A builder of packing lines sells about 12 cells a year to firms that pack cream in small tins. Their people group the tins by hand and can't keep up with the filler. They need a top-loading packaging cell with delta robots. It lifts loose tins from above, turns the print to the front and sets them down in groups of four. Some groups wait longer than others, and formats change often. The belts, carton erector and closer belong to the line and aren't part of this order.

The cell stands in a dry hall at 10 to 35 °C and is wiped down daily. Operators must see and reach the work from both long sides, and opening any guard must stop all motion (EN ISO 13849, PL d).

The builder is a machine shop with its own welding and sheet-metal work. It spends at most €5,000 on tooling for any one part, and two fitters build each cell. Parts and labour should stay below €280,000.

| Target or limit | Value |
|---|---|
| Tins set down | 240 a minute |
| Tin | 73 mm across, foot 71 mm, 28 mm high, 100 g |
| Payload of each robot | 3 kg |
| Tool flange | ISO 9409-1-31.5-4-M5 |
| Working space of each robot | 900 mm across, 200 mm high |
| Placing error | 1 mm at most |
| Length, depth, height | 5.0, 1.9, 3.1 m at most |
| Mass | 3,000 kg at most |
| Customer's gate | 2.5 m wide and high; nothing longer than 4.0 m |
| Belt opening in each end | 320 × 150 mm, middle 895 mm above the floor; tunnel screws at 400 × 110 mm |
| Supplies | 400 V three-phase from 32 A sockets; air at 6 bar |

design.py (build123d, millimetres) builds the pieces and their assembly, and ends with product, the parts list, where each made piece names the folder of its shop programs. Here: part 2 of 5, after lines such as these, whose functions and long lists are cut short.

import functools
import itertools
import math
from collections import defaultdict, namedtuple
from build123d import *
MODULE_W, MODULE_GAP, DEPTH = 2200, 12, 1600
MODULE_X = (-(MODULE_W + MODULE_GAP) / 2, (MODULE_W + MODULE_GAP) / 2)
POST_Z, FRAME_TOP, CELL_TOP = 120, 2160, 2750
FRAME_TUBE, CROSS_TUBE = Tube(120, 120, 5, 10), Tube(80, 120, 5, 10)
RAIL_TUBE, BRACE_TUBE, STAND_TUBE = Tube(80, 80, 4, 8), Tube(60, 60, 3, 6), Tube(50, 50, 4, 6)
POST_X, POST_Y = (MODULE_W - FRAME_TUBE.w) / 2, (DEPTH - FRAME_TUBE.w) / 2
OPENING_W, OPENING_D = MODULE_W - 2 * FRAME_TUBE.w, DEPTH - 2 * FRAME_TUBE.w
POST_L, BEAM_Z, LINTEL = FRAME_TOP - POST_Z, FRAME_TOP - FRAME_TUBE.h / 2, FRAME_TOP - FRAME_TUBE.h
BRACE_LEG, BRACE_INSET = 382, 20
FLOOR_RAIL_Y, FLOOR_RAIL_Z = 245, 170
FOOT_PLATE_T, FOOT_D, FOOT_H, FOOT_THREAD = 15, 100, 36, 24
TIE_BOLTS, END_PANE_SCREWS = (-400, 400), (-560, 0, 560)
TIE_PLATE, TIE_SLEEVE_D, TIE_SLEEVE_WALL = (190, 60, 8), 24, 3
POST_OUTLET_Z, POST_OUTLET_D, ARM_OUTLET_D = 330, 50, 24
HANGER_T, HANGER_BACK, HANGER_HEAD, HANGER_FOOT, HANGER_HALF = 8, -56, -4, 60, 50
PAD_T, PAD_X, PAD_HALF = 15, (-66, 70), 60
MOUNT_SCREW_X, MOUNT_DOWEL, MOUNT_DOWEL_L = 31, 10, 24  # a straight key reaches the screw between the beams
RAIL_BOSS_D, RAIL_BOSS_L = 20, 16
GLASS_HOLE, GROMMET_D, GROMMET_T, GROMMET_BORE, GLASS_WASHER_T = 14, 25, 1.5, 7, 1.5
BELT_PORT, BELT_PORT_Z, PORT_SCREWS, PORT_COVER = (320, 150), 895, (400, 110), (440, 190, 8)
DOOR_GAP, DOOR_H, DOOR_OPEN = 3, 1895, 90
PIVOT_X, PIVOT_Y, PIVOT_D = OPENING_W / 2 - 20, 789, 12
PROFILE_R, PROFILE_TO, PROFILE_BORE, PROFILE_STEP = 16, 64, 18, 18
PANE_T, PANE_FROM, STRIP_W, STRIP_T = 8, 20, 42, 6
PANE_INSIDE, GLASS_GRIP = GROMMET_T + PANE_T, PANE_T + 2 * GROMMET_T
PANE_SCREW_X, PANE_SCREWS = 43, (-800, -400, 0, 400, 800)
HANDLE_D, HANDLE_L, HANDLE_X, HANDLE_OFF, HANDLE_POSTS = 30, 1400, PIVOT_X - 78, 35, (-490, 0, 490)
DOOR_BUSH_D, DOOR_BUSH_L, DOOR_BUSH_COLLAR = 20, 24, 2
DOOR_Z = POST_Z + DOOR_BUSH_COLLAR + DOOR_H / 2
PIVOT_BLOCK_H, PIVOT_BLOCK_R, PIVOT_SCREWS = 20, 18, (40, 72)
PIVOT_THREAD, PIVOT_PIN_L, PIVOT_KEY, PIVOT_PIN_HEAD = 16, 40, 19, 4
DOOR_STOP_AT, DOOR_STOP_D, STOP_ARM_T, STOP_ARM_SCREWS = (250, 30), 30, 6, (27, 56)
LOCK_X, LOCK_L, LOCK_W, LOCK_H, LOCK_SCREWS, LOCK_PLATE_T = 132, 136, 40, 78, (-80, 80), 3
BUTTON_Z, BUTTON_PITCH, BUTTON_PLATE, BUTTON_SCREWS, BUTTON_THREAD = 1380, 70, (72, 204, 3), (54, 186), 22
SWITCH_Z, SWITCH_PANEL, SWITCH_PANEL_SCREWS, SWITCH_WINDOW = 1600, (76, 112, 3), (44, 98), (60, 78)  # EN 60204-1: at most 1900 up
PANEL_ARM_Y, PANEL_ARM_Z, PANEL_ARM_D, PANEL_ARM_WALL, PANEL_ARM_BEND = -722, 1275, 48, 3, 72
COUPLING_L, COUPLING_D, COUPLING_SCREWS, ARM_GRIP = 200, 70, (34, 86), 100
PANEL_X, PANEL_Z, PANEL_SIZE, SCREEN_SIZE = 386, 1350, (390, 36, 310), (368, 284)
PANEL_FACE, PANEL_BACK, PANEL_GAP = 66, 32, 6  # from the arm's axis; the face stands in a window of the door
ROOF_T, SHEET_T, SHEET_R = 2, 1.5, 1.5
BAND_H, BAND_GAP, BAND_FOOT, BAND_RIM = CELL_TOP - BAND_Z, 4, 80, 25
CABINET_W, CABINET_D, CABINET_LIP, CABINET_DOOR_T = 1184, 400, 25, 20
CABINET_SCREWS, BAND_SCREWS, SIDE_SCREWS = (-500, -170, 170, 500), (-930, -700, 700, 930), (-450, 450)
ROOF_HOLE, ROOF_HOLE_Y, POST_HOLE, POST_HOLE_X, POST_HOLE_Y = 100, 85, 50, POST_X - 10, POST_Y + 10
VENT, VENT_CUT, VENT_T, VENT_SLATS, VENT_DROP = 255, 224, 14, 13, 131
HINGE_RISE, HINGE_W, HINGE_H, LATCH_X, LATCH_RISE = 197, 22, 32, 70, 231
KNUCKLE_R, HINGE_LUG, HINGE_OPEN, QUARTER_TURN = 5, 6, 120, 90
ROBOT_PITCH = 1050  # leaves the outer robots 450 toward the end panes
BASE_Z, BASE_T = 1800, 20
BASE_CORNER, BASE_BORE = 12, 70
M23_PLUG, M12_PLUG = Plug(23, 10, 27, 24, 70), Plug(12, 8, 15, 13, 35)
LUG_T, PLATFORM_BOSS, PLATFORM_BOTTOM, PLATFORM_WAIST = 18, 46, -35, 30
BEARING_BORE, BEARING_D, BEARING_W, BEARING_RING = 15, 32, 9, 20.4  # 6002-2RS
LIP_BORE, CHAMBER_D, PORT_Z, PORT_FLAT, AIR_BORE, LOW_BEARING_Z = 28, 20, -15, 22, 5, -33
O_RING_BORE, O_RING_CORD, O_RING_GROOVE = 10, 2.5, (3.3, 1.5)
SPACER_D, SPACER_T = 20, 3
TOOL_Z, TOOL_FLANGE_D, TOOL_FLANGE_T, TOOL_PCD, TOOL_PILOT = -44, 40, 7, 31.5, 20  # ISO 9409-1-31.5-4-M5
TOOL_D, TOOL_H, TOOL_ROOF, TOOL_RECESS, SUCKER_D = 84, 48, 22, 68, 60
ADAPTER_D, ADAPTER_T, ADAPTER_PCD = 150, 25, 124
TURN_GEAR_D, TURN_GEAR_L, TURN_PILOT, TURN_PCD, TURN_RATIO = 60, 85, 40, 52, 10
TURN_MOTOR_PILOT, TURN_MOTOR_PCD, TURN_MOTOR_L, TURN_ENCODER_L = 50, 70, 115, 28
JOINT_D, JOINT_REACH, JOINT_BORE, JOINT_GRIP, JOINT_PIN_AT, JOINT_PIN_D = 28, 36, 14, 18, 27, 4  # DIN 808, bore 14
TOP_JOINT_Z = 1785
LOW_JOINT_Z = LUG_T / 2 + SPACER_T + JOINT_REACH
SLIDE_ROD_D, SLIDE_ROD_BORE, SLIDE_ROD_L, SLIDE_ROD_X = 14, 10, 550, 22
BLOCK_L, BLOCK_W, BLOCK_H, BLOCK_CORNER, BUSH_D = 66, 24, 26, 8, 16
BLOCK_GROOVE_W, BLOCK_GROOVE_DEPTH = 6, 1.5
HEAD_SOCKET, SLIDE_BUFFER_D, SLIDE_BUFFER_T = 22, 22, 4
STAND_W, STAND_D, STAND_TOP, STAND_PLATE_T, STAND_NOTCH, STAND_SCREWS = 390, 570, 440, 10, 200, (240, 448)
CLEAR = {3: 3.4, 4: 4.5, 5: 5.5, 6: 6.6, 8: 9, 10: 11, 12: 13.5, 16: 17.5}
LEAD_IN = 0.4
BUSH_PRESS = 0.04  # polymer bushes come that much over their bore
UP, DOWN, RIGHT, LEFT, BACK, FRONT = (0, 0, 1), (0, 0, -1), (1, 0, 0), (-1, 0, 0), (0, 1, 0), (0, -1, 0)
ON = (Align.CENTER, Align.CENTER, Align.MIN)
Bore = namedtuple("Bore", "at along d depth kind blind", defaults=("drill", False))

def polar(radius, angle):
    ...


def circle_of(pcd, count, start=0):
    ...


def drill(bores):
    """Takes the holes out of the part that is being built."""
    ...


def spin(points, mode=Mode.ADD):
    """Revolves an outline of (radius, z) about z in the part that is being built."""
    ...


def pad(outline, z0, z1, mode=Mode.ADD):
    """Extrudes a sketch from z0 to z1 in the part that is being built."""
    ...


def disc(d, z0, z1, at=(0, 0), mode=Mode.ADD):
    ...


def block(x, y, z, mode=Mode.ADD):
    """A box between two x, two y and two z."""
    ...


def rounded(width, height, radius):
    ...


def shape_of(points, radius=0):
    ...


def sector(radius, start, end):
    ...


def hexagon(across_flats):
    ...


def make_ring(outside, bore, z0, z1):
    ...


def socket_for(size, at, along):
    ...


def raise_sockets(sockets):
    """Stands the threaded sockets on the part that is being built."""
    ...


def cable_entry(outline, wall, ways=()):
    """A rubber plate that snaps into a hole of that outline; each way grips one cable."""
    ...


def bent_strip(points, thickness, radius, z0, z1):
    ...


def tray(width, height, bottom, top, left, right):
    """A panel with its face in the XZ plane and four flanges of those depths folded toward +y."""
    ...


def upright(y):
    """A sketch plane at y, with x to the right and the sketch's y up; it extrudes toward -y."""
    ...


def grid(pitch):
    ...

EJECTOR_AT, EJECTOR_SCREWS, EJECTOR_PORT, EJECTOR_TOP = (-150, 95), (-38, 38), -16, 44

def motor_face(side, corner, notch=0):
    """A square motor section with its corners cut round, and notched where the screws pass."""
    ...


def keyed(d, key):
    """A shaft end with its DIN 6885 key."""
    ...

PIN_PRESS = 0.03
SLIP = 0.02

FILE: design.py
SPINDLE_TOP = LOW_JOINT_Z - JOINT_REACH + JOINT_GRIP - 1
SPINDLE_SHAPE = [
    (JOINT_BORE / 2 - SLIP / 2 - 0.5, SPINDLE_TOP), (JOINT_BORE / 2 - SLIP / 2, SPINDLE_TOP - 0.5), (JOINT_BORE / 2 - SLIP / 2, LUG_T / 2 + 2.5),
    (BEARING_BORE / 2, LUG_T / 2 + 2), (BEARING_BORE / 2, LOW_BEARING_Z), (SPACER_D / 2, LOW_BEARING_Z), (SPACER_D / 2, TOOL_Z + TOOL_FLANGE_T),
    (TOOL_FLANGE_D / 2 - 0.5, TOOL_Z + TOOL_FLANGE_T), (TOOL_FLANGE_D / 2, TOOL_Z + TOOL_FLANGE_T - 0.5), (TOOL_FLANGE_D / 2, TOOL_Z),
]  # fmt: skip
TOOL_DOWEL = polar(TOOL_PCD / 2, 0)
SPINDLE_AIR_BORE = Bore((0, 0, TOOL_Z), UP, AIR_BORE, PORT_Z - TOOL_Z + 3, "drill", True)
SPINDLE_JIG_BORES = [
    Bore((BEARING_BORE / 2, 0, PORT_Z), LEFT, 4, BEARING_BORE),
    Bore((JOINT_BORE / 2, 0, LOW_JOINT_Z - JOINT_PIN_AT), LEFT, JOINT_PIN_D, JOINT_BORE, "ream"),
    *(Bore((*at, TOOL_Z), UP, 5, TOOL_FLANGE_T, "tap") for at in circle_of(TOOL_PCD, 4, 45)),
    Bore((*TOOL_DOWEL, TOOL_Z), UP, 5, TOOL_FLANGE_T, "ream"),
]


def make_tool_spindle():
    with BuildPart() as spindle:
        spin([(0, SPINDLE_TOP), *SPINDLE_SHAPE, (0, TOOL_Z)])
        disc(TOOL_PILOT, TOOL_Z, TOOL_Z + TOOL_PILOT_DEPTH, mode=Mode.SUBTRACT)
        drill([SPINDLE_AIR_BORE, *SPINDLE_JIG_BORES])
    return spindle.part


TOOL_SCREW_SEAT = -13
INSERT_D, INSERT_L = 9, 10
TOOL_SPIGOT, TOOL_PILOT_DEPTH = 2.5, 3
O_RING_Z = (TOOL_SPIGOT - O_RING_GROOVE[1] + TOOL_PILOT_DEPTH) / 2


def make_tool_body():
    with BuildPart() as tool:
        disc(TOOL_D, -TOOL_H, 0)
        fillet(tool.edges().filter_by(GeomType.CIRCLE), 2)
        disc(TOOL_PILOT - 0.4, 0, TOOL_SPIGOT)
        add(make_ring(O_RING_BORE + 2 * O_RING_GROOVE[0], O_RING_BORE, TOOL_SPIGOT - O_RING_GROOVE[1], TOOL_SPIGOT), mode=Mode.SUBTRACT)
        disc(TOOL_RECESS, -TOOL_H, -TOOL_ROOF, mode=Mode.SUBTRACT)
        for at in circle_of(TOOL_PCD, 4, 45):
            disc(CLEAR[5], -TOOL_ROOF, 0, at, Mode.SUBTRACT)
            disc(10, -TOOL_ROOF, TOOL_SCREW_SEAT, at, Mode.SUBTRACT)
        disc(5.3, -7, 0, TOOL_DOWEL, Mode.SUBTRACT)
        disc(AIR_BORE, -TOOL_ROOF, TOOL_SPIGOT, mode=Mode.SUBTRACT)
        disc(INSERT_D, -TOOL_ROOF, INSERT_L + 1 - TOOL_ROOF, mode=Mode.SUBTRACT)
    return tool.part


def make_tool_o_ring():
    with BuildPart() as ring:
        Torus((O_RING_BORE + O_RING_CORD) / 2, O_RING_CORD / 2)
    return ring.part


def make_threaded_insert():
    return make_ring(INSERT_D, 8, -INSERT_L, 0)


def make_suction_cup():
    with BuildPart() as cup:
        r, tall = SUCKER_D / 2, TOOL_H - TOOL_ROOF + 2
        spin([(2.5, 9), (4, 9), (4, 0), (12, 0), (12, -6), (r - 3, -12), (r - 12, -18), (r, -tall), (r - 2, -tall), (r - 16, -18), (r - 9, -12), (2.5, -9)])
    return cup.part


def make_hose_fitting():
    with BuildPart() as fitting:
        disc(5, -5, 0)
        pad(hexagon(10), 0, 6)
        disc(10, 6, 19)
        disc(3, -5, 8, mode=Mode.SUBTRACT)
        disc(6, 8, 19, mode=Mode.SUBTRACT)
    return fitting.part


def make_ejector():
    with BuildPart() as ejector:
        block((-45, 45), (-10, 10), (0, 6))
        block((-30, 30), (-10, 10), (6, 36))
        for x in (EJECTOR_PORT, -EJECTOR_PORT):
            disc(14, 36, EJECTOR_TOP, (x, 0))
        drill([Bore((x, 0, 6), DOWN, CLEAR[4], 6) for x in EJECTOR_SCREWS])
    return ejector.part


# Fourth axis: z = 0 on the adapter's top

ADAPTER_SPIGOT, ADAPTER_WEB, ADAPTER_ROOM = 4, 9, 64
ADAPTER_BORES = [
    *(Bore((*at, 0), DOWN, CLEAR[6], ADAPTER_T) for at in circle_of(ADAPTER_PCD, 3)),
    *(Bore((*at, 0), DOWN, CLEAR[5], ADAPTER_WEB) for at in circle_of(TURN_PCD, 4, 45)),
]


def make_gear_adapter():
    with BuildPart() as adapter:
        spigot, low = BASE_BORE / 2 - 0.03, -ADAPTER_T - ADAPTER_SPIGOT
        spin([(TURN_PILOT / 2 + LEAD_IN, 0), (ADAPTER_D / 2 - 1, 0), (ADAPTER_D / 2, -1), (ADAPTER_D / 2, -ADAPTER_T), (spigot, -ADAPTER_T), (spigot, low + LEAD_IN), (spigot - LEAD_IN, low), (ADAPTER_ROOM / 2, low), (ADAPTER_ROOM / 2, -ADAPTER_WEB), (TURN_PILOT / 2, -ADAPTER_WEB), (TURN_PILOT / 2, -LEAD_IN)])
        drill(ADAPTER_BORES)
    return adapter.part


TURN_FACE_Z = BASE_Z + BASE_T + ADAPTER_T
TURN_GEAR_BORES = [*(Bore((*at, 0), UP, 5, 9, "tap") for at in circle_of(TURN_PCD, 4, 45)), *(Bore((*at, TURN_GEAR_L), DOWN, 5, 12, "tap") for at in circle_of(TURN_MOTOR_PCD, 4, 45))]
TURN_SUN_SCREW = Bore((15, 0, TURN_GEAR_L - 16), LEFT, 5, 6, "tap")
TURN_MOTOR_TOP = TURN_GEAR_L + TURN_MOTOR_L
TURN_SOCKET = Bore((0, 0, TURN_MOTOR_TOP + TURN_ENCODER_L + 14), FRONT, 22, 38)  # keyed and angled, for the hybrid cable


def make_turn_gear_housing():
    with BuildPart() as housing:
        disc(TURN_PILOT, -3, 0)
        disc(TURN_GEAR_D, 0, TURN_GEAR_L - 24)
        pad(motor_face(TURN_GEAR_D, 80), TURN_GEAR_L - 24, TURN_GEAR_L)
        spin([(0, -3), (8.55, -3), (8.55, 20), (24, 20), (24, 50), (6.05, 50), (6.05, 56), (18, 56), (18, TURN_GEAR_L - 4), (TURN_MOTOR_PILOT / 2, TURN_GEAR_L - 4), (TURN_MOTOR_PILOT / 2, TURN_GEAR_L), (0, TURN_GEAR_L)], Mode.SUBTRACT)
        drill([*TURN_GEAR_BORES, Bore(TURN_SUN_SCREW.at, RIGHT, 8, TURN_GEAR_D / 2)])
    return housing.part


def make_turn_gear_shaft():
    with BuildPart() as shaft:
        joint = TOP_JOINT_Z - TURN_FACE_Z
        disc(JOINT_BORE, joint + JOINT_REACH - JOINT_GRIP + 1, -5)
        disc(17, -5, 20.1)
        disc(46, 20.1, 49.9)
        disc(13, 30, 49.9, mode=Mode.SUBTRACT)
        drill([Bore((JOINT_BORE / 2, 0, joint + JOINT_PIN_AT), LEFT, JOINT_PIN_D, JOINT_BORE)])
    return shaft.part


def make_turn_gear_sun():
    with BuildPart() as sun:
        disc(12, 31, 56.1)
        disc(30, 56.1, TURN_GEAR_L - 5)
        pad(keyed(14, 5), TURN_GEAR_L - 26, TURN_GEAR_L - 5, Mode.SUBTRACT)
        drill([TURN_SUN_SCREW])
    return sun.part


def make_turn_motor_stator():
    with BuildPart() as stator:
        disc(TURN_MOTOR_PILOT, TURN_GEAR_L - 3, TURN_GEAR_L)
        pad(motor_face(TURN_GEAR_D, 80), TURN_GEAR_L, TURN_GEAR_L + 7)
        pad(motor_face(TURN_GEAR_D, 80, 11), TURN_GEAR_L + 7, TURN_MOTOR_TOP)
        disc(14.1, TURN_GEAR_L - 3, TURN_MOTOR_TOP, mode=Mode.SUBTRACT)
        disc(32, TURN_GEAR_L + 14, TURN_MOTOR_TOP - 14, mode=Mode.SUBTRACT)
        drill([Bore((*at, TURN_GEAR_L), UP, CLEAR[5], 7) for at in circle_of(TURN_MOTOR_PCD, 4, 45)])
    return stator.part


def make_turn_motor_rotor():
    with BuildPart() as rotor:
        pad(keyed(14, 5), TURN_GEAR_L - 25, TURN_GEAR_L - 5)
        disc(14, TURN_GEAR_L - 5, TURN_MOTOR_TOP + 12)
        disc(31, TURN_GEAR_L + 14.1, TURN_MOTOR_TOP - 14.1)
    return rotor.part


def make_turn_motor_encoder():
    with BuildPart() as encoder:
        disc(54, TURN_MOTOR_TOP, TURN_MOTOR_TOP + TURN_ENCODER_L)
        disc(14.1, TURN_MOTOR_TOP, TURN_MOTOR_TOP + 13, mode=Mode.SUBTRACT)
        disc(26, TURN_MOTOR_TOP + TURN_ENCODER_L, TURN_SOCKET.at[2] + 13)
        raise_sockets([TURN_SOCKET])
    return encoder.part


def make_joint_fork():
    """Half of a universal joint: its pins along x, its hub up z."""
    with BuildPart() as fork:
        with BuildSketch(Plane.YZ):
            Circle(6)
            Rectangle(12, 17, align=(Align.CENTER, Align.MIN))
            Circle(3.03, mode=Mode.SUBTRACT)
        extrude(amount=JOINT_D / 2, both=True)
        block((-9, 9), (-6, 6), (-6, 16), Mode.SUBTRACT)
        disc(JOINT_D, 16, JOINT_REACH)
        disc(JOINT_D, -6, JOINT_REACH, mode=Mode.INTERSECT)
        drill([Bore((0, 0, JOINT_REACH), DOWN, JOINT_BORE, JOINT_GRIP), Bore((JOINT_D / 2, 0, JOINT_PIN_AT), LEFT, JOINT_PIN_D - PIN_PRESS, JOINT_D)])
    return fork.part


def make_joint_cross():
    with BuildPart() as cross:
        Sphere(7)
        for turn in ((90, 0, 0), (0, 90, 0)):
            Cylinder(3, JOINT_D - 2, rotation=turn)
            Cylinder(4.5, 17.9, rotation=turn)
    return cross.part


HEAD_STEM = JOINT_GRIP - 1
HEAD_PIN_BORE = Bore((JOINT_BORE / 2, 0, JOINT_REACH - JOINT_PIN_AT), LEFT, JOINT_PIN_D, JOINT_BORE, "ream")
HEAD_BORES = [Bore((x, 0, -BLOCK_H), UP, SLIDE_ROD_D, HEAD_SOCKET) for x in (-SLIDE_ROD_X, SLIDE_ROD_X)]


def make_telescope_head():
    with BuildPart() as head:
        pad(rounded(BLOCK_L, BLOCK_W, BLOCK_CORNER), -BLOCK_H, 0)
        disc(JOINT_BORE - SLIP, 0, HEAD_STEM)
        chamfer(head.edges().sort_by(Axis.Z)[-1], LEAD_IN)
        drill([*HEAD_BORES, HEAD_PIN_BORE])
    return head.part


def slide_bores(outer, middle):
    return [Bore((x, 0, BLOCK_H), DOWN, d, BLOCK_H, "ream") for x, d in ((-SLIDE_ROD_X, outer), (0, middle), (SLIDE_ROD_X, outer))]


GUIDE_BORES, SLIDER_BORES = slide_bores(SLIDE_ROD_D, BUSH_D), slide_bores(BUSH_D, SLIDE_ROD_D)
GROOVE_Z = (BLOCK_H - BLOCK_GROOVE_W) / 2


def block_waist():
    return rounded(BLOCK_L - 2 * BLOCK_GROOVE_DEPTH, BLOCK_W - 2 * BLOCK_GROOVE_DEPTH, BLOCK_CORNER - BLOCK_GROOVE_DEPTH)


def slide_block(bores):
    with BuildPart() as piece:
        pad(block_waist(), 0, BLOCK_H)
        for z in (0, BLOCK_H - GROOVE_Z):
            pad(rounded(BLOCK_L, BLOCK_W, BLOCK_CORNER), z, z + GROOVE_Z)
        drill(bores)
    return piece.part


def make_telescope_guide():
    return slide_block(GUIDE_BORES)


def make_telescope_slider():
    return slide_block(SLIDER_BORES)


def make_telescope_tube():
    return make_ring(SLIDE_ROD_D - 0.06, SLIDE_ROD_BORE, 0, SLIDE_ROD_L)


def make_slide_bush():
    return make_ring(BUSH_D + BUSH_PRESS, SLIDE_ROD_D, 0.5, BLOCK_H - 0.5)


def make_slide_buffer():
    return make_ring(SLIDE_BUFFER_D, SLIDE_ROD_D, 0, SLIDE_BUFFER_T)


# Module frame: every tube is drawn along z about its middle


def sawn(tube, length, bores=()):
    with BuildPart() as piece:
        with BuildSketch():
            RectangleRounded(tube.w, tube.h, tube.r)
            RectangleRounded(tube.w - 2 * tube.wall, tube.h - 2 * tube.wall, tube.r - tube.wall, mode=Mode.SUBTRACT)
        extrude(amount=length / 2, both=True)
        if bores:
            drill(bores)
    return piece.part


def in_wall(tube, face, across, z, d, kind="tap"):
    """A hole through the wall that looks toward face; across is x or y on that wall."""
    at = (face[0] * tube.w / 2, across, z) if face[0] else (across, face[1] * tube.h / 2, z)
    return Bore(at, tuple(-v for v in face), d, tube.wall, kind)


POST_MID = POST_Z + POST_L / 2
BUTTON_POST_BORES = [
    *(in_wall(FRAME_TUBE, FRONT, x, BUTTON_Z + z - POST_MID, 4) for x, z in grid(BUTTON_SCREWS)),
    *(in_wall(FRAME_TUBE, FRONT, 0, BUTTON_Z + side * BUTTON_PITCH / 2 - POST_MID, 32, "drill") for side in (1, -1)),
    *(in_wall(FRAME_TUBE, RIGHT, PANEL_ARM_Y + POST_Y + y, PANEL_ARM_Z + z - POST_MID, 6) for y, z in grid(COUPLING_SCREWS)),
    in_wall(FRAME_TUBE, RIGHT, PANEL_ARM_Y + POST_Y, PANEL_ARM_Z - POST_MID, ARM_OUTLET_D, "drill"),
]
POST_BORES = [in_wall(FRAME_TUBE, RIGHT, 0, POST_OUTLET_Z - POST_MID, POST_OUTLET_D, "drill")]  # cable way
# A right post stands turned by 180 degrees, so its +y looks to the front
SWITCH_POST_BORES = [in_wall(FRAME_TUBE, BACK, x, SWITCH_Z + z - POST_MID, 4) for x, z in grid(SWITCH_PANEL_SCREWS)]
LOCK_Y = PIVOT_Y - PANE_INSIDE - LOCK_PLATE_T - LOCK_W / 2
# In a lying tube +y is up; in a door beam +x looks into the cell, in a side beam out of it
DOOR_BEAM_BORES = [
    *(in_wall(FRAME_TUBE, BACK, 0, z, 6) for z in CABINET_SCREWS + BAND_SCREWS),
    *(in_wall(FRAME_TUBE, FRONT, POST_Y - PIVOT_Y + y, side * PIVOT_X, 8) for side in (1, -1) for y in PIVOT_SCREWS),
    *(in_wall(FRAME_TUBE, FRONT, POST_Y - PIVOT_Y + DOOR_STOP_AT[1], side * (PIVOT_X - DOOR_STOP_AT[0]), 8) for side in (1, -1)),
    *(in_wall(FRAME_TUBE, FRONT, POST_Y - LOCK_Y, side * LOCK_X + z, 5) for side in (1, -1) for z in LOCK_SCREWS),
]
SIDE_BEAM_BORES = [
    *(in_wall(FRAME_TUBE, BACK, 0, z, 6) for z in SIDE_SCREWS),
    *(in_wall(FRAME_TUBE, BACK, 0, z, 10) for z in TIE_BOLTS),
    *(in_wall(FRAME_TUBE, RIGHT, 0, z, 6) for z in END_PANE_SCREWS),
    *(in_wall(FRAME_TUBE, face, 0, z, d, "drill") for z in TIE_BOLTS for face, d in ((LEFT, CLEAR[16]), (RIGHT, TIE_SLEEVE_D + 1))),
]
ROBOT_X = (-ROBOT_PITCH / 2, ROBOT_PITCH / 2)
FLOOR_RAIL_BORES = [in_wall(RAIL_TUBE, BACK, FLOOR_RAIL_Y - STAND_SCREWS[1] / 2, x + side * STAND_SCREWS[0] / 2, RAIL_BOSS_D, "drill") for x in ROBOT_X for side in (1, -1)]
RAIL_BOSS_BORES = [Bore((0, 0, RAIL_BOSS_L / 2), DOWN, 10, RAIL_BOSS_L, "tap")]
BRACE_L = round(BRACE_LEG * math.sqrt(2), 2)


def make_post():
    return sawn(FRAME_TUBE, POST_L)


def make_cable_post():
    return sawn(FRAME_TUBE, POST_L, POST_BORES)


def wall_grommet(d):
    with BuildPart() as grommet:
        r, wall = d / 2, FRAME_TUBE.wall
        spin([(r - 4, 3), (r + 4, 3), (r + 4, 0), (r, 0), (r, -wall), (r + 1, -wall), (r - 1, -wall - 4), (r - 4, -wall - 4)])
    return grommet.part


def make_post_grommet():
    return wall_grommet(POST_OUTLET_D)


def make_arm_grommet():
    return wall_grommet(ARM_OUTLET_D)


def make_button_post():
    return sawn(FRAME_TUBE, POST_L, BUTTON_POST_BORES)


def make_switch_post():
    """The main switch goes in through its window."""
    with BuildPart() as post:
        add(sawn(FRAME_TUBE, POST_L, SWITCH_POST_BORES))
        with BuildSketch(upright(FRAME_TUBE.h / 2)), Locations((0, SWITCH_Z - POST_MID)):
            RectangleRounded(*SWITCH_WINDOW, 4)
        extrude(amount=FRAME_TUBE.wall, mode=Mode.SUBTRACT)
    return post.part


def make_door_beam():
    return sawn(FRAME_TUBE, OPENING_W, DOOR_BEAM_BORES)


def make_side_beam():
    return sawn(FRAME_TUBE, OPENING_D, SIDE_BEAM_BORES)


def make_cross_beam():
    return sawn(CROSS_TUBE, OPENING_D)


def make_floor_rail():
    return sawn(RAIL_TUBE, OPENING_W, FLOOR_RAIL_BORES)


def make_rail_boss():
    with BuildPart() as boss_body:
        Cylinder(RAIL_BOSS_D / 2, RAIL_BOSS_L)
        drill(RAIL_BOSS_BORES)
    return boss_body.part


def make_corner_brace():
    with BuildPart() as brace:
        add(sawn(BRACE_TUBE, BRACE_L + 2 * BRACE_TUBE.w))
        for end in (1, -1):
            split(bisect_by=Plane((0, 0, end * BRACE_L / 2), z_dir=(-1, 0, -end)))
    return brace.part


FOOT_PLATE_BORES = [Bore((0, 0, FOOT_PLATE_T / 2), DOWN, FOOT_THREAD, FOOT_PLATE_T, "tap"), Bore((POST_X - PIVOT_X, POST_Y - PIVOT_Y, FOOT_PLATE_T / 2), DOWN, PIVOT_THREAD, FOOT_PLATE_T, "tap")]


def foot_plate_outline():
    half, (x, y, _) = FRAME_TUBE.w / 2 - 2, FOOT_PLATE_BORES[1].at
    return shape_of([(-half, -half), (half - 18, -half), (half - 8, y - 18), (x + 20, y - 18), (x + 20, y + 18), (half, y + 18), (half, half), (-half, half)], 8)


def make_foot_plate():
    with BuildPart() as plate:
        pad(foot_plate_outline(), -FOOT_PLATE_T / 2, FOOT_PLATE_T / 2)
        drill(FOOT_PLATE_BORES)
    return plate.part


def make_levelling_foot():
    with BuildPart() as foot:
        r = FOOT_D / 2
        spin([(0, 0), (r - 3, 0), (r, 4), (r, 16), (r - 6, 25), (r - 22, FOOT_H - 3), (FOOT_THREAD / 2, FOOT_H), (FOOT_THREAD / 2, POST_Z + 40), (0, POST_Z + 40)])
        for side in (1, -1):
            block((-20, 20), (side * 9.5, side * 20), (FOOT_H + 2, FOOT_H + 16), Mode.SUBTRACT)
    return foot.part


HANGER_H = LINTEL - BASE_Z - BASE_T - PAD_T
HANGER_RADIUS = 10


def make_hanger():
    with BuildPart() as hanger:
        x, y = HANGER_BACK + HANGER_T / 2, HANGER_T / 2 - HANGER_HALF
        add(bent_strip([(x, HANGER_HALF), (x, y), (HANGER_FOOT, y)], HANGER_T, HANGER_RADIUS, 0, HANGER_H))
        with BuildSketch(upright(0)):
            Polygon((HANGER_FOOT, 0), (HANGER_FOOT, HANGER_H), (HANGER_HEAD, HANGER_H), align=None)
        extrude(amount=2 * HANGER_HALF, mode=Mode.SUBTRACT)
    return hanger.part


def hanger_pad_outline():
    return Pos(sum(PAD_X) / 2, 0) * rounded(PAD_X[1] - PAD_X[0], 2 * PAD_HALF, 8)


HANGER_PAD_BORES = [Bore((MOUNT_SCREW_X, 0, 0), UP, CLEAR[16], PAD_T), Bore((0, 0, 0), UP, MOUNT_DOWEL, PAD_T, "ream")]


def make_hanger_pad():
    with BuildPart() as plate:
        pad(hanger_pad_outline(), 0, PAD_T)
        drill(HANGER_PAD_BORES)
    return plate.part


TIE_SPACER_D, TIE_SPACER_BORE, TIE_BOLT_L = 50, TIE_SLEEVE_D + 1, 280
TIE_SLEEVE_L = MODULE_GAP + 2 * (FRAME_TUBE.w - FRAME_TUBE.wall)


def make_tie_spacer():
    return make_ring(TIE_SPACER_D, TIE_SPACER_BORE, 0, MODULE_GAP)


def make_tie_sleeve():
    """It stands between the inner walls of two sills, so that the tie bolt can't crush them."""
    return make_ring(TIE_SLEEVE_D, TIE_SLEEVE_D - 2 * TIE_SLEEVE_WALL, -TIE_SLEEVE_L / 2, TIE_SLEEVE_L / 2)


TIE_SCREWS = [(side * (FRAME_TUBE.w + MODULE_GAP) / 2, 0) for side in (1, -1)]


def make_tie_plate():
    with BuildPart() as plate:
        with BuildSketch():
            RectangleRounded(*TIE_PLATE[:2], 8)
            with Locations(TIE_SCREWS):
                Circle(CLEAR[10] / 2, mode=Mode.SUBTRACT)
        extrude(amount=TIE_PLATE[2])
    return plate.part


def make_tie_bolt():
    with BuildPart() as bolt:
        disc(16, -TIE_BOLT_L, 0)
        pad(hexagon(24), 0, 10)
    return bolt.part


def make_tie_nut():
    with BuildPart() as nut:
        pad(hexagon(24), 0, 14.8)
        disc(16, 0, 14.8, mode=Mode.SUBTRACT)
    return nut.part


SILL_Z = POST_Z + FRAME_TUBE.h / 2
END_PANE_Z = (BEAM_Z + SILL_Z) / 2
END_PANE_HOLES = [(y, side * (BEAM_Z - END_PANE_Z)) for y in END_PANE_SCREWS for side in (1, -1)]
PORT_HOLES = [(y, z + BELT_PORT_Z - END_PANE_Z) for y, z in grid(PORT_SCREWS)]
PORT_COVER_BORES = [Bore((*at, PORT_COVER[2]), DOWN, 6, PORT_COVER[2], "tap") for at in grid(PORT_SCREWS)]


def make_end_pane():  # the line's product belt passes through its port, above the track and within the robots' reach
    with BuildPart() as pane:
        with BuildSketch():
            Rectangle(OPENING_D + 60, BEAM_Z - SILL_Z + 70)
            with Locations(END_PANE_HOLES + PORT_HOLES):
                Circle(GLASS_HOLE / 2, mode=Mode.SUBTRACT)
            with Locations((0, BELT_PORT_Z - END_PANE_Z)):
                RectangleRounded(*BELT_PORT, 20, mode=Mode.SUBTRACT)
        extrude(amount=PANE_T)
    return pane.part


def make_port_cover():  # it guards the port until the belt's tunnel takes its four screws
    with BuildPart() as cover:
        pad(rounded(*PORT_COVER[:2], 12), 0, PORT_COVER[2])
        drill(PORT_COVER_BORES)
    return cover.part


def make_glass_grommet():
    """A screw tightens on its sleeve, so that only rubber touches the pane."""
    with BuildPart() as grommet:
        bore, neck, rim = GROMMET_BORE / 2, GLASS_HOLE / 2, GROMMET_D / 2
        spin([(bore, 0), (rim, 0), (rim, GROMMET_T), (neck, GROMMET_T), (neck, GLASS_GRIP), (bore, GLASS_GRIP)])
    return grommet.part


def make_glass_gasket():
    return make_ring(GROMMET_D, GLASS_HOLE, PANE_INSIDE, GLASS_GRIP)


def make_glass_washer():
    return make_ring(GROMMET_D, 6.4, 0, GLASS_WASHER_T)


# Guard doors

PROFILE_OUTLINE = [(-PROFILE_R, -PROFILE_R, PROFILE_R), (PROFILE_TO, -PROFILE_R, 3), (PROFILE_TO, 0, 1), (PROFILE_STEP, 0, 1), (PROFILE_STEP, PROFILE_R, 1), (-PROFILE_R, PROFILE_R, PROFILE_R)]
PROFILE_BORES = [
    *(Bore((PANE_SCREW_X, 0, z), FRONT, 6, 10, "tap", True) for z in PANE_SCREWS),
    *(Bore((x, -PROFILE_R / 2, end * DOOR_H / 2), (0, 0, -end), 8, 17, "tap", True) for x in STOP_ARM_SCREWS for end in (1, -1)),
    *(Bore((0, 0, end * DOOR_H / 2), (0, 0, -end), DOOR_BUSH_D, DOOR_BUSH_L + 2, "ream", True) for end in (1, -1)),
]


def profile_section():
    with BuildSketch() as section:
        with BuildLine():
            ThreePointArc((0, PROFILE_R), (-PROFILE_R, 0), (0, -PROFILE_R))
            Polyline((0, -PROFILE_R), *(corner[:2] for corner in PROFILE_OUTLINE[1:-1]), (0, PROFILE_R))
        make_face()
        for x, y, radius in PROFILE_OUTLINE[1:-1]:
            fillet(section.vertices().sort_by_distance((x, y, 0))[0], radius)
        Circle(PROFILE_BORE / 2, mode=Mode.SUBTRACT)
    return section.sketch


def make_door_profile():
    with BuildPart() as profile:
        pad(profile_section(), -DOOR_H / 2, DOOR_H / 2)
        drill(PROFILE_BORES)
    return profile.part


PANE_HOLES = [(x, z) for x, heights in ((PANE_SCREW_X, PANE_SCREWS), (HANDLE_X, HANDLE_POSTS)) for z in heights]


def make_door_pane():
    with BuildPart() as pane:
        block((PANE_FROM, PIVOT_X - DOOR_GAP), (GROMMET_T, PANE_INSIDE), (-DOOR_H / 2, DOOR_H / 2))
        drill([Bore((x, 0, z), BACK, GLASS_HOLE, GLASS_GRIP) for x, z in PANE_HOLES])
    return pane.part


def make_panel_door_pane():
    """The touch panel is worked through its window while the door is locked."""
    width, _, height = PANEL_SIZE
    with BuildPart() as pane:
        add(make_door_pane())
        with BuildSketch(upright(GLASS_GRIP)), Locations((PANEL_X + PIVOT_X - OPENING_W / 2, PANEL_Z + height / 2 - DOOR_Z)):
            RectangleRounded(width + 2 * PANEL_GAP, height + 2 * PANEL_GAP, 14)
        extrude(amount=GLASS_GRIP, mode=Mode.SUBTRACT)
    return pane.part


STRIP_BORES = [Bore((0, STRIP_T / 2, z), FRONT, CLEAR[6], STRIP_T) for z in PANE_SCREWS]


def make_clamp_strip():
    with BuildPart() as strip:
        Box(STRIP_W, STRIP_T, DOOR_H)
        drill(STRIP_BORES)
    return strip.part


HANDLE_BORES = [Bore((0, HANDLE_D / 2, z), FRONT, 6, 15, "tap", True) for z in HANDLE_POSTS]
HANDLE_POST_D = 28


def make_handle_bar():
    with BuildPart() as bar:
        Cylinder(HANDLE_D / 2, HANDLE_L)
        drill(HANDLE_BORES)
    return bar.part


def make_handle_post():
    return make_ring(HANDLE_POST_D, CLEAR[6], 0, HANDLE_OFF)


def make_door_bush():
    with BuildPart() as bush:
        disc(DOOR_BUSH_D + 8, -DOOR_BUSH_COLLAR, 0)
        disc(DOOR_BUSH_D + BUSH_PRESS, 0, DOOR_BUSH_L)
        disc(PIVOT_D + 0.08, -DOOR_BUSH_COLLAR, DOOR_BUSH_L, mode=Mode.SUBTRACT)
    return bush.part


PIVOT_SEAT, PIVOT_KEY_ROOM = FOOT_PLATE_T, 30
PIVOT_BLOCK_BORES = [Bore((0, 0, 0), UP, PIVOT_THREAD, PIVOT_SEAT, "tap"), *(Bore((0, y, 0), UP, CLEAR[8], PIVOT_BLOCK_H) for y in PIVOT_SCREWS)]


def pivot_block_outline():
    with BuildSketch() as outline:
        SlotCenterPoint((0, PIVOT_SCREWS[1] / 2), (0, 0), 2 * PIVOT_BLOCK_R)
    return outline.sketch


def make_pivot_block():
    with BuildPart() as pivot:
        pad(pivot_block_outline(), 0, PIVOT_BLOCK_H)
        drill(PIVOT_BLOCK_BORES)
        disc(PIVOT_KEY_ROOM, PIVOT_SEAT, PIVOT_BLOCK_H, mode=Mode.SUBTRACT)
    return pivot.part


PIVOT_RELIEF, PIVOT_RELIEF_D, PIVOT_THREAD_END = 3, 13, 0.5 - PIVOT_SEAT
PIVOT_SHANK = [
    (PIVOT_D / 2 - 1, -PIVOT_PIN_L), (PIVOT_D / 2, 1 - PIVOT_PIN_L), (PIVOT_D / 2, PIVOT_THREAD_END),
    (PIVOT_THREAD / 2 - 1, PIVOT_THREAD_END), (PIVOT_THREAD / 2, PIVOT_THREAD_END + 1), (PIVOT_THREAD / 2, 0),
]  # fmt: skip

def make_pivot_pin():
    """Screwed home on its head, so that it can't work out."""
    with BuildPart() as pin:
        spin([(0, -PIVOT_PIN_L), *PIVOT_SHANK, (0, 0)])
        add(make_ring(PIVOT_THREAD, PIVOT_RELIEF_D, -PIVOT_RELIEF, 0), mode=Mode.SUBTRACT)
        pad(hexagon(PIVOT_KEY), 0, PIVOT_PIN_HEAD)
    return pin.part


def make_stop_arm():  # on top of the door; cranked round the pivot block and the post, it meets the stop at 90 degrees
    reach, strike, root = DOOR_STOP_AT[0], -DOOR_STOP_AT[1] - DOOR_STOP_D / 2, PIVOT_BLOCK_R + 1
    corners = [(root, -PROFILE_R), (PROFILE_TO, -PROFILE_R), (PROFILE_TO, 130), (strike, reach - 25), (strike, reach + 20), (strike - 30, reach + 20), (strike - 30, reach - 45), (root, 115)]
    with BuildPart() as arm:
        pad(shape_of(corners, 6), -STOP_ARM_T / 2, STOP_ARM_T / 2)
        drill([Bore((x, -PROFILE_R / 2, STOP_ARM_T / 2), DOWN, CLEAR[8], STOP_ARM_T) for x in STOP_ARM_SCREWS])
    return arm.part


def make_door_stop():
    with BuildPart() as stop:
        disc(DOOR_STOP_D, 0, DOOR_STOP_D)
        fillet(stop.edges().sort_by(Axis.Z)[-1], 3)
        disc(8, -10, 0)
    return stop.part


LOCK_SOCKET = socket_for(M12_PLUG, (-LOCK_L / 2, 12, -25), LEFT)


def make_door_lock():
    with BuildPart() as lock:
        block((-LOCK_L / 2, LOCK_L / 2), (-LOCK_W / 2, LOCK_W / 2), (-LOCK_H, 0))
        fillet(lock.edges().filter_by(Axis.Y).group_by(Axis.Z)[0], 4)
        block((LOCK_SCREWS[0] - 10, LOCK_SCREWS[1] + 10), (-12, 12), (-6, 0))
        drill([Bore((x, 0, 0), DOWN, CLEAR[5], 6) for x in LOCK_SCREWS])
        raise_sockets([LOCK_SOCKET])
    return lock.part


def lock_plate_outline():
    return rounded(100, 36, 4)


def make_lock_plate():
    with BuildPart() as plate:
        pad(lock_plate_outline(), 0, LOCK_PLATE_T)
    return plate.part


# Buttons and touch panel; a button's z points out of its plate


def make_button_plate():
    width, height, thickness = BUTTON_PLATE
    with BuildPart() as plate:
        with BuildSketch():
            RectangleRounded(width, height, 3)
            with GridLocations(*BUTTON_SCREWS, 2, 2):
                Circle(CLEAR[4] / 2, mode=Mode.SUBTRACT)
            with GridLocations(0, BUTTON_PITCH, 1, 2):
                Circle(BUTTON_THREAD / 2 + 0.25, mode=Mode.SUBTRACT)
        extrude(amount=thickness)
    return plate.part


BUTTON_BACK = [(0, -45), (9, -45), (9, -14), (BUTTON_THREAD / 2, -14), (BUTTON_THREAD / 2, 0)]


def make_switch_panel():
    """It carries the main switch and closes the window in the post."""
    with BuildPart() as panel:
        with BuildSketch():
            RectangleRounded(*SWITCH_PANEL[:2], 3)
            with GridLocations(*SWITCH_PANEL_SCREWS, 2, 2):
                Circle(CLEAR[4] / 2, mode=Mode.SUBTRACT)
            Circle(BUTTON_THREAD / 2 + 0.25, mode=Mode.SUBTRACT)
        extrude(amount=SWITCH_PANEL[2])
    return panel.part


def make_stop_button():
    with BuildPart() as button:
        spin([*BUTTON_BACK, (15, 0), (15, 8), (10, 8), (10, 18), (20, 20), (20, 27), (14, 32), (0, 33)])
    return button.part


def make_reset_button():
    with BuildPart() as button:
        spin([*BUTTON_BACK, (15, 0), (15, 9), (12, 10), (12, 8), (0, 8)])
    return button.part


def make_service_socket():
    with BuildPart() as socket:
        spin([*BUTTON_BACK, (0, 0)])
        pad(rounded(32, 38, 8), 0, 14)
        block((-5, 5), (-24, -18), (9, 13))
    return socket.part


def make_ring_nut():
    return make_ring(29, BUTTON_THREAD, 0, 6)


COUPLING_SET_SCREW = Bore((COUPLING_L - ARM_GRIP / 2, 0, -COUPLING_D / 2), UP, 8, (COUPLING_D - PANEL_ARM_D) / 2 + 1, "tap")


def make_arm_coupling():
    with BuildPart() as coupling:
        block((0, 10), (-28, 28), (-52, 52))
        with Locations((10, 0, 0)):
            Cylinder(COUPLING_D / 2, COUPLING_L - 10, rotation=(0, 90, 0), align=ON)
        fillet(coupling.edges().sort_by(Axis.X)[-1], 6)
        drill([Bore((COUPLING_L, 0, 0), LEFT, PANEL_ARM_D + 0.1, ARM_GRIP), Bore((0, 0, 0), RIGHT, 40, COUPLING_L), COUPLING_SET_SCREW])
        drill([Bore((0, y, z), RIGHT, CLEAR[6], 10) for y, z in grid(COUPLING_SCREWS)])
    return coupling.part


PANEL_ARM_RUN, PANEL_ARM_RISE = PANEL_X - COUPLING_L + ARM_GRIP, PANEL_Z - PANEL_ARM_Z + ARM_GRIP


def make_panel_arm():
    with BuildPart() as arm:
        with BuildLine() as path:
            FilletPolyline((0, 0, 0), (PANEL_ARM_RUN, 0, 0), (PANEL_ARM_RUN, 0, PANEL_ARM_RISE), radius=PANEL_ARM_BEND)
        with BuildSketch(Plane.YZ):
            Circle(PANEL_ARM_D / 2)
            Circle(PANEL_ARM_D / 2 - PANEL_ARM_WALL, mode=Mode.SUBTRACT)
        sweep(path=path.line)
    return arm.part


PANEL_SET_SCREW = Bore((0, PANEL_BACK, ARM_GRIP / 2), FRONT, 8, PANEL_BACK - PANEL_ARM_D / 2 + 1, "tap")


def make_touch_panel():
    """Its origin on the axis of the arm's socket."""
    width, depth, height = PANEL_SIZE
    with BuildPart() as panel:
        block((-width / 2, width / 2), (-PANEL_FACE, depth - PANEL_FACE), (0, height))
        fillet(panel.edges().filter_by(Axis.Y), 8)
        pad(rounded(120, 2 * PANEL_BACK, 2), 0, height / 2)
        with BuildSketch(upright(3 - PANEL_FACE)), Locations((0, height / 2)):
            Rectangle(SCREEN_SIZE[0] + 3, SCREEN_SIZE[1] + 3)
        extrude(amount=3, mode=Mode.SUBTRACT)
        drill([Bore((0, 0, 0), UP, PANEL_ARM_D + 0.1, ARM_GRIP), Bore((0, 0, 0), UP, 40, ARM_GRIP + 30), PANEL_SET_SCREW])
    return panel.part


def make_touch_screen():
    with BuildPart() as screen:
        with BuildSketch(upright(3 - PANEL_FACE)), Locations((0, PANEL_SIZE[2] / 2)):
            Rectangle(*SCREEN_SIZE)
        extrude(amount=3)
        with BuildSketch(upright(1 - PANEL_FACE)), Locations((0, PANEL_SIZE[2] / 2)):
            Rectangle(308, 232)
        extrude(amount=1, mode=Mode.SUBTRACT)
    return screen.part


# Roof band and cabinets; a panel's origin is the middle of its face

END_PANEL_W = (MODULE_W - CABINET_W) / 2 - BAND_GAP
END_PANEL_X = (MODULE_W - END_PANEL_W) / 2
SIDE_PANEL_W = DEPTH - 2 * BAND_FOOT - BAND_GAP
CENTRE_PANEL_W = 2 * END_PANEL_W + MODULE_GAP
CENTRE_SCREWS = [side * (MODULE_X[1] - x) for x in BAND_SCREWS[2:] for side in (1, -1)]
REAR_SCREWS = [x - MODULE_W / 4 for x in (CABINET_SCREWS[2], BAND_SCREWS[3])]
ROOF_HOLES = [
    *(((x, -POST_Y), CLEAR[6]) for x in CABINET_SCREWS + BAND_SCREWS),
    *(((side * POST_X, SIDE_SCREWS[0]), CLEAR[6]) for side in (1, -1)),
    *(((side * POST_X, TIE_BOLTS[0]), CLEAR[10]) for side in (1, -1)),
    *(((x, -ROOF_HOLE_Y), ROOF_HOLE) for x in ROBOT_X),
    *(((side * POST_HOLE_X, -POST_HOLE_Y), POST_HOLE) for side in (1, -1)),
]
# The ways of a roof entry: two for motors, two for encoders or air, four for signals, one for axis 4
ROOF_WAYS = [*((polar(32, angle), d) for d, angles in ((12, (245, 295)), (8, (200, 340)), (5, (30, 70, 110, 150))) for angle in angles), ((0, 0), 10)]


def make_roof_sheet():
    with BuildPart() as sheet:
        with BuildSketch():
            Rectangle(MODULE_W, DEPTH / 2, align=(Align.CENTER, Align.MAX))
            for at, d in ROOF_HOLES:
                with Locations(at):
                    Circle(d / 2, mode=Mode.SUBTRACT)
        extrude(amount=ROOF_T)
    return sheet.part


def round_entry(d, ways):
    with BuildSketch() as hole:
        Circle(d / 2)
    return cable_entry(hole.sketch, ROOF_T, ways)


def make_roof_entry():
    return round_entry(ROOF_HOLE, ROOF_WAYS)


def make_roof_grommet():
    return round_entry(POST_HOLE, [((0, 0), POST_HOLE - 8)])


def band_panel(width, screws, cable_ways=(), side=BAND_RIM):
    with BuildPart() as panel:
        add(tray(width, BAND_H, BAND_FOOT, BAND_RIM, side, side))
        drill([Bore((x, FRAME_TUBE.w / 2, -BAND_H / 2), UP, CLEAR[6], SHEET_T) for x in screws])
        for x in cable_ways:
            block((x - POST_HOLE / 2 - 5, x + POST_HOLE / 2 + 5), (BAND_FOOT / 4, BAND_FOOT), (-BAND_H / 2, SHEET_T - BAND_H / 2), Mode.SUBTRACT)
    return panel.part


def end_panel(hand):
    return band_panel(END_PANEL_W, [hand * (x - END_PANEL_X) for x in BAND_SCREWS[2:]], [hand * (POST_HOLE_X - END_PANEL_X)], BAND_FOOT)


def make_left_panel():
    return end_panel(-1)


def make_right_panel():
    return end_panel(1)


def make_centre_panel():
    return band_panel(CENTRE_PANEL_W, CENTRE_SCREWS, [side * (MODULE_X[1] - POST_HOLE_X) for side in (1, -1)], BAND_FOOT)


def make_rear_panel():
    return band_panel(MODULE_W / 2 - 1, REAR_SCREWS, [side * (POST_HOLE_X - MODULE_W / 4) for side in (1, -1)], BAND_FOOT)


def make_side_panel():
    return band_panel(SIDE_PANEL_W, SIDE_SCREWS)


CABINET_BACK = CABINET_DOOR_T + CABINET_D
SHELL_HALF = CABINET_W / 2 - SHEET_T
MOUNTING_PLATE, MOUNTING_RISE, MOUNTING_SCREWS = (1120, 410, 4), 40, (1080, 370)
CABLE_SLOT, CABLE_SLOT_X, CABLE_SLOT_Z = (200, 56), 440, -235
ENTRY_PITCH, ENTRY_ROWS = (20, 17), ((-1, 5, 4), (0, 8, 3), (1, 12, 3))  # level, diameter, ways each side of the middle
INLET_X, INLET_CUT, INLET_SCREWS = -235, 56, (-36, 36)
HINGE_SCREWS = [(CABINET_DOOR_T + 20, side * HINGE_RISE) for side in (1, -1)]


def make_cabinet_shell():
    z, front, back = (BAND_H - SHEET_T) / 2, CABINET_DOOR_T + SHEET_T / 2, CABINET_BACK - SHEET_T / 2
    lip = BAND_H / 2 - CABINET_LIP
    with BuildPart() as shell:
        add(Rot(0, 90, 0) * bent_strip([(-lip, front), (-z, front), (-z, back), (z, back), (z, front), (lip, front)], SHEET_T, SHEET_R, -SHELL_HALF, SHELL_HALF))
        with BuildSketch(upright(CABINET_BACK)):
            with Locations((-CABLE_SLOT_X, CABLE_SLOT_Z), (CABLE_SLOT_X, CABLE_SLOT_Z)):
                SlotOverall(*CABLE_SLOT)
            with Locations((0, MOUNTING_RISE)), GridLocations(*MOUNTING_SCREWS, 2, 2):
                Circle(CLEAR[6] / 2)
            with Locations([(x, y + MOUNTING_RISE) for x, y in RAIL_HOLES]):
                Circle(CLEAR[5] / 2)
            for x, d in ((0, INLET_CUT), *((x, CLEAR[4]) for x in INLET_SCREWS)):
                with Locations((INLET_X + x, CABLE_SLOT_Z)):
                    Circle(d / 2)
        extrude(amount=SHEET_T, mode=Mode.SUBTRACT)
        drill([Bore((x, FRAME_TUBE.w / 2, -BAND_H / 2), UP, CLEAR[6], SHEET_T) for x in CABINET_SCREWS])
    return shell.part


def make_cabinet_entry():
    """A way keeps its membrane until a cable pierces it."""
    with BuildSketch() as slot:
        SlotOverall(*CABLE_SLOT)
    return cable_entry(slot.sketch, SHEET_T, [((lane * ENTRY_PITCH[0], level * ENTRY_PITCH[1]), d) for level, d, lanes in ENTRY_ROWS for lane in range(-lanes, lanes + 1)])


def make_cabinet_side():
    with BuildPart() as side:
        with BuildSketch():
            with Locations((CABINET_DOOR_T + CABINET_D / 2, 0)):
                RectangleRounded(CABINET_D, BAND_H, SHEET_T + SHEET_R)
            with Locations(HINGE_SCREWS):
                Circle(CLEAR[6] / 2, mode=Mode.SUBTRACT)
        extrude(amount=SHEET_T)
    return side.part


CABINET_DOOR_W, CABINET_DOOR_H = (CABINET_W - BAND_GAP) / 2, BAND_H - 2 * BAND_GAP
CABINET_DOOR_X = (CABINET_W - CABINET_DOOR_W) / 2


def cabinet_door(hand, holes):
    """hand: the side of its hinges; the vent is low in the left door and high in the right."""
    with BuildPart() as door:
        add(tray(CABINET_DOOR_W, CABINET_DOOR_H, *[CABINET_DOOR_T] * 4))
        for z in (-HINGE_RISE, HINGE_RISE):
            block((hand * CABINET_DOOR_W / 2, hand * (CABINET_DOOR_W / 2 - HINGE_W - 1)), (0, CABINET_DOOR_T), (z - HINGE_H / 2 - 1, z + HINGE_H / 2 + 1), Mode.SUBTRACT)
        with BuildSketch(upright(SHEET_T)):
            with Locations((0, hand * VENT_DROP)):
                RectangleRounded(VENT_CUT, VENT_CUT, 2)
            for at, d in holes:
                with Locations(at):
                    Circle(d / 2)
        extrude(amount=SHEET_T, mode=Mode.SUBTRACT)
    return door.part


def make_left_cabinet_door():
    return cabinet_door(-1, [((CABINET_DOOR_X - LATCH_X, side * LATCH_RISE), BUTTON_THREAD + 0.5) for side in (1, -1)])


def make_right_cabinet_door():
    return cabinet_door(1, [])


def door_strip_outline():  # it passes behind the left door, which so holds the right one shut
    return rounded(30, 2 * LATCH_RISE, 3)


def make_door_strip():
    with BuildPart() as strip:
        pad(door_strip_outline(), 0, SHEET_T)
    return strip.part


HINGE_BORES = [Bore((SHEET_T, HINGE_SCREWS[0][0], 0), RIGHT, 6, 14, "tap")]


KNUCKLE = (0, -KNUCKLE_R)


def make_hinge_block():
    """Its origin on the door's outer edge; a dog beside the knuckle stops the open door."""
    with BuildPart() as knuckle:
        half = HINGE_H / 2
        block((SHEET_T, HINGE_W), (-4, CABINET_DOOR_T + 30), (-half, half))
        pad(Pos(KNUCKLE) * sector(KNUCKLE_R + 4, -HINGE_OPEN - 30, -HINGE_OPEN), -half - HINGE_LUG, half + HINGE_LUG)
        disc(2 * KNUCKLE_R + 0.4, -half - HINGE_LUG, half + HINGE_LUG, KNUCKLE, Mode.SUBTRACT)
        disc(2 * KNUCKLE_R + 1, -half, half, KNUCKLE)
        disc(5.1, -half, half, KNUCKLE, Mode.SUBTRACT)
        drill(HINGE_BORES)
    return knuckle.part


def make_hinge_pin():
    """The pin with two lugs that are welded to the door."""
    with BuildPart() as pin:
        disc(5, -HINGE_H / 2 - HINGE_LUG, HINGE_H / 2 + HINGE_LUG, KNUCKLE)
        for side in (1, -1):
            zs = sorted((side * (HINGE_H / 2 + 0.1), side * (HINGE_H / 2 + HINGE_LUG)))
            disc(2 * KNUCKLE_R, *zs, KNUCKLE)
            block((0, 2 * KNUCKLE_R), (-KNUCKLE_R, 0), zs)
    return pin.part


def quarter_turn_seat(shaft, top, bottom):
    """The bore of a quarter-turn unit, and the pocket in which the dog of its shaft runs from stop to stop."""
    disc(shaft + 0.1, bottom, top, mode=Mode.SUBTRACT)
    pad(sector(shaft / 2 + 3.2, -20, QUARTER_TURN + 20), top - 3.1, top, Mode.SUBTRACT)


def quarter_turn_shaft(shaft, top, bottom):
    disc(shaft, bottom, top)
    pad(sector(shaft / 2 + 3, -20, 20), top - 3, top)


# Cam latch: z out of the door, its tongue along x behind the cabinet's lip
TONGUE_Z, TONGUE_T, TONGUE_REACH, LATCH_SQUARE = -CABINET_DOOR_T - SHEET_T, 3, 48, 8
TONGUE_SCREW = Bore((0, 0, TONGUE_Z - TONGUE_T), UP, 6, 14, "tap")


def make_latch_housing():
    with BuildPart() as housing:
        spin([(0, TONGUE_Z + 0.1), (BUTTON_THREAD / 2, TONGUE_Z + 0.1), (BUTTON_THREAD / 2, 0), (14, 0), (14, 3), (12, 6), (0, 6)])
        disc(19, 0.5, 6, mode=Mode.SUBTRACT)
        quarter_turn_seat(12, 0.5, TONGUE_Z)
    return housing.part


def make_latch_insert():
    with BuildPart() as insert:
        quarter_turn_shaft(12, 0.5, TONGUE_Z)
        block((-LATCH_SQUARE / 2, LATCH_SQUARE / 2), (-LATCH_SQUARE / 2, LATCH_SQUARE / 2), (TONGUE_Z - TONGUE_T + 0.2, 5.5))
        drill([TONGUE_SCREW])
    return insert.part


def make_latch_tongue():
    with BuildPart() as tongue:
        pad(Pos(TONGUE_REACH / 2 - 5, 0) * rounded(TONGUE_REACH + 10, 18, 6), TONGUE_Z - TONGUE_T, TONGUE_Z)
        chamfer(tongue.edges().group_by(Axis.Z)[-1], 1.5)
        block((-LATCH_SQUARE / 2, LATCH_SQUARE / 2), (-LATCH_SQUARE / 2, LATCH_SQUARE / 2), (TONGUE_Z - TONGUE_T, TONGUE_Z), Mode.SUBTRACT)
    return tongue.part


VENT_BOX, VENT_BARB = VENT_CUT / 2 - 0.3, 0.6


def filter_vent(depth):
    """Louvred grille on z = 0; its filter box reaches depth into the cabinet and snaps in behind the skin."""
    with BuildPart() as vent:
        pad(rounded(VENT, VENT, 4), 0, VENT_T)
        pad(rounded(2 * VENT_BOX, 2 * VENT_BOX, 3), -depth, 0)
        pad(rounded(2 * VENT_BOX - 5, 2 * VENT_BOX - 5, 1), 3 - depth, 4, Mode.SUBTRACT)
        for side in (1, -1):
            block((side * (VENT_BOX - 3), side * VENT_BOX), (-12, 12), (-22, 0), Mode.SUBTRACT)
            with BuildSketch(Plane.XZ) as catch:
                corners = ((VENT_BOX - 2.5, -22), (VENT_BOX, -22), (VENT_BOX, -9), (VENT_CUT / 2 + VENT_BARB, -SHEET_T), (VENT_BOX - 2.5, -SHEET_T))
                add(shape_of([(side * x, z) for x, z in corners[::side]]))
            extrude(catch.sketch, 10, both=True)
        disc(190, -depth, 3 - depth, mode=Mode.SUBTRACT)
        with BuildSketch(Plane.XY.offset(4)), Locations((0, -6)), GridLocations(106, 16, 2, VENT_SLATS):
            Rectangle(102, 7)
        extrude(amount=VENT_T, mode=Mode.SUBTRACT)
        with BuildSketch(Plane.XY.offset(VENT_T - 2)):  # the louvres run out to the edges; a finger recess lies round the catch
            with Locations((0, 2)), GridLocations(0, 16, 1, VENT_SLATS + 1):
                Rectangle(VENT, 7)
            Polygon((-20, 82), (20, 82), (34, 116), (-34, 116), align=None)
        extrude(amount=2, mode=Mode.SUBTRACT)
        block((-13, 13), (80, 118), (VENT_T - 3, VENT_T + 2))
    return vent.part


FAN_DEPTH, FAN_HUB_D, FAN_HUB_L, FAN_D, FAN_BLADES = 90, 70, 46, 180, 5


def make_filter_fan():
    with BuildPart() as fan:
        add(filter_vent(FAN_DEPTH))
        block((-100, 100), (-6, 6), (-FAN_DEPTH, 3 - FAN_DEPTH))
        disc(FAN_HUB_D, -FAN_DEPTH, FAN_HUB_L - FAN_DEPTH)
        with Locations((0, 0, FAN_HUB_L / 2 - FAN_DEPTH)), PolarLocations(FAN_D / 3, FAN_BLADES):
            Box(FAN_D / 3, 40, 2, rotation=(40, 0, 0))
    return fan.part


def make_outlet_filter():
    return filter_vent(26)


SWITCH_SIZE, SWITCH_SHAFT, SWITCH_SHAFT_L = (54, 72, 75), 8, 30


def make_switch_plate():
    with BuildPart() as plate:
        pad(rounded(66, 66, 5), 0, 10)
        disc(BUTTON_THREAD, -14, 0)
        quarter_turn_seat(SWITCH_SHAFT, 10, -14)
    return plate.part


def make_switch_handle():
    with BuildPart() as handle:
        quarter_turn_shaft(SWITCH_SHAFT, 10.1, -SWITCH_SHAFT_L)
        disc(54, 10.1, 18)
        pad(rounded(13, 56, 5), 18, 36)
    return handle.part


def make_main_switch():
    with BuildPart() as switch:
        pad(rounded(*SWITCH_SIZE[:2], 4), -SWITCH_SIZE[2], 0)
        disc(BUTTON_THREAD, -15, 0, mode=Mode.SUBTRACT)
        disc(SWITCH_SHAFT + 0.1, -SWITCH_SHAFT_L, 0, mode=Mode.SUBTRACT)
    return switch.part


INLET_BORES, INLET_BACK = [Bore((x, 0, 0), UP, 4, 9, "tap") for x in INLET_SCREWS], 30


def make_mains_inlet():  # IEC 60309, 32 A, five poles
    with BuildPart() as inlet:
        pad(rounded(90, 76, 8), 0, 10)
        disc(INLET_CUT - 1, -INLET_BACK, 0)
        disc(64, 10, 70)
        disc(58, 24, 70, mode=Mode.SUBTRACT)
        for at in circle_of(30, 5):
            disc(6, 24, 64, at)
        drill(INLET_BORES)
    return inlet.part


# Units on the mounting plate: width, height, depth, and the x and y of each copy
RAIL_X, RAIL_ROWS, RAIL_L, RAIL_SCREWS = -345, (130, -60), 400, (-188, 188)
CABINET_UNITS = {
    "Supply module": ((100, 300, 260), [(-90, 10)]),
    "Servo drive": ((66, 300, 258), [(60, 10), (160, 10), (260, 10)]),
    "Braking resistor": ((60, 300, 70), [(480, 10)]),
    "Controller": ((150, 100, 90), [(-450, RAIL_ROWS[0])]),
    "Safety controller": ((130, 100, 90), [(-305, RAIL_ROWS[0])]),
    "Fuse block": ((66, 100, 90), [(-202, RAIL_ROWS[0])]),
    "Power supply": ((66, 124, 126), [(-490, RAIL_ROWS[1])]),
    "Control breaker": ((54, 90, 70), [(-426, RAIL_ROWS[1])]),
    "Mains contactor": ((90, 100, 96), [(-350, RAIL_ROWS[1])]),
    "Terminal block": ((130, 60, 48), [(-235, RAIL_ROWS[1])]),
}
UNIT_EAR, UNIT_EAR_T = 9, 4.5
UNIT_SCREWS = [(x, y + end * (size[1] / 2 + UNIT_EAR)) for size, spots in CABINET_UNITS.values() for x, y in spots if y not in RAIL_ROWS for end in (1, -1)]
RAIL_HOLES = [(RAIL_X + x, y) for y in RAIL_ROWS for x in RAIL_SCREWS]
MOUNTING_BORES = [
    *(Bore((x, y, MOUNTING_PLATE[2]), DOWN, 6, MOUNTING_PLATE[2], "tap") for x, y in grid(MOUNTING_SCREWS)),
    *(Bore((*at, MOUNTING_PLATE[2]), DOWN, 5, MOUNTING_PLATE[2], "tap") for at in UNIT_SCREWS + RAIL_HOLES),
]


def mounting_plate_outline():
    return rounded(*MOUNTING_PLATE[:2], 6)
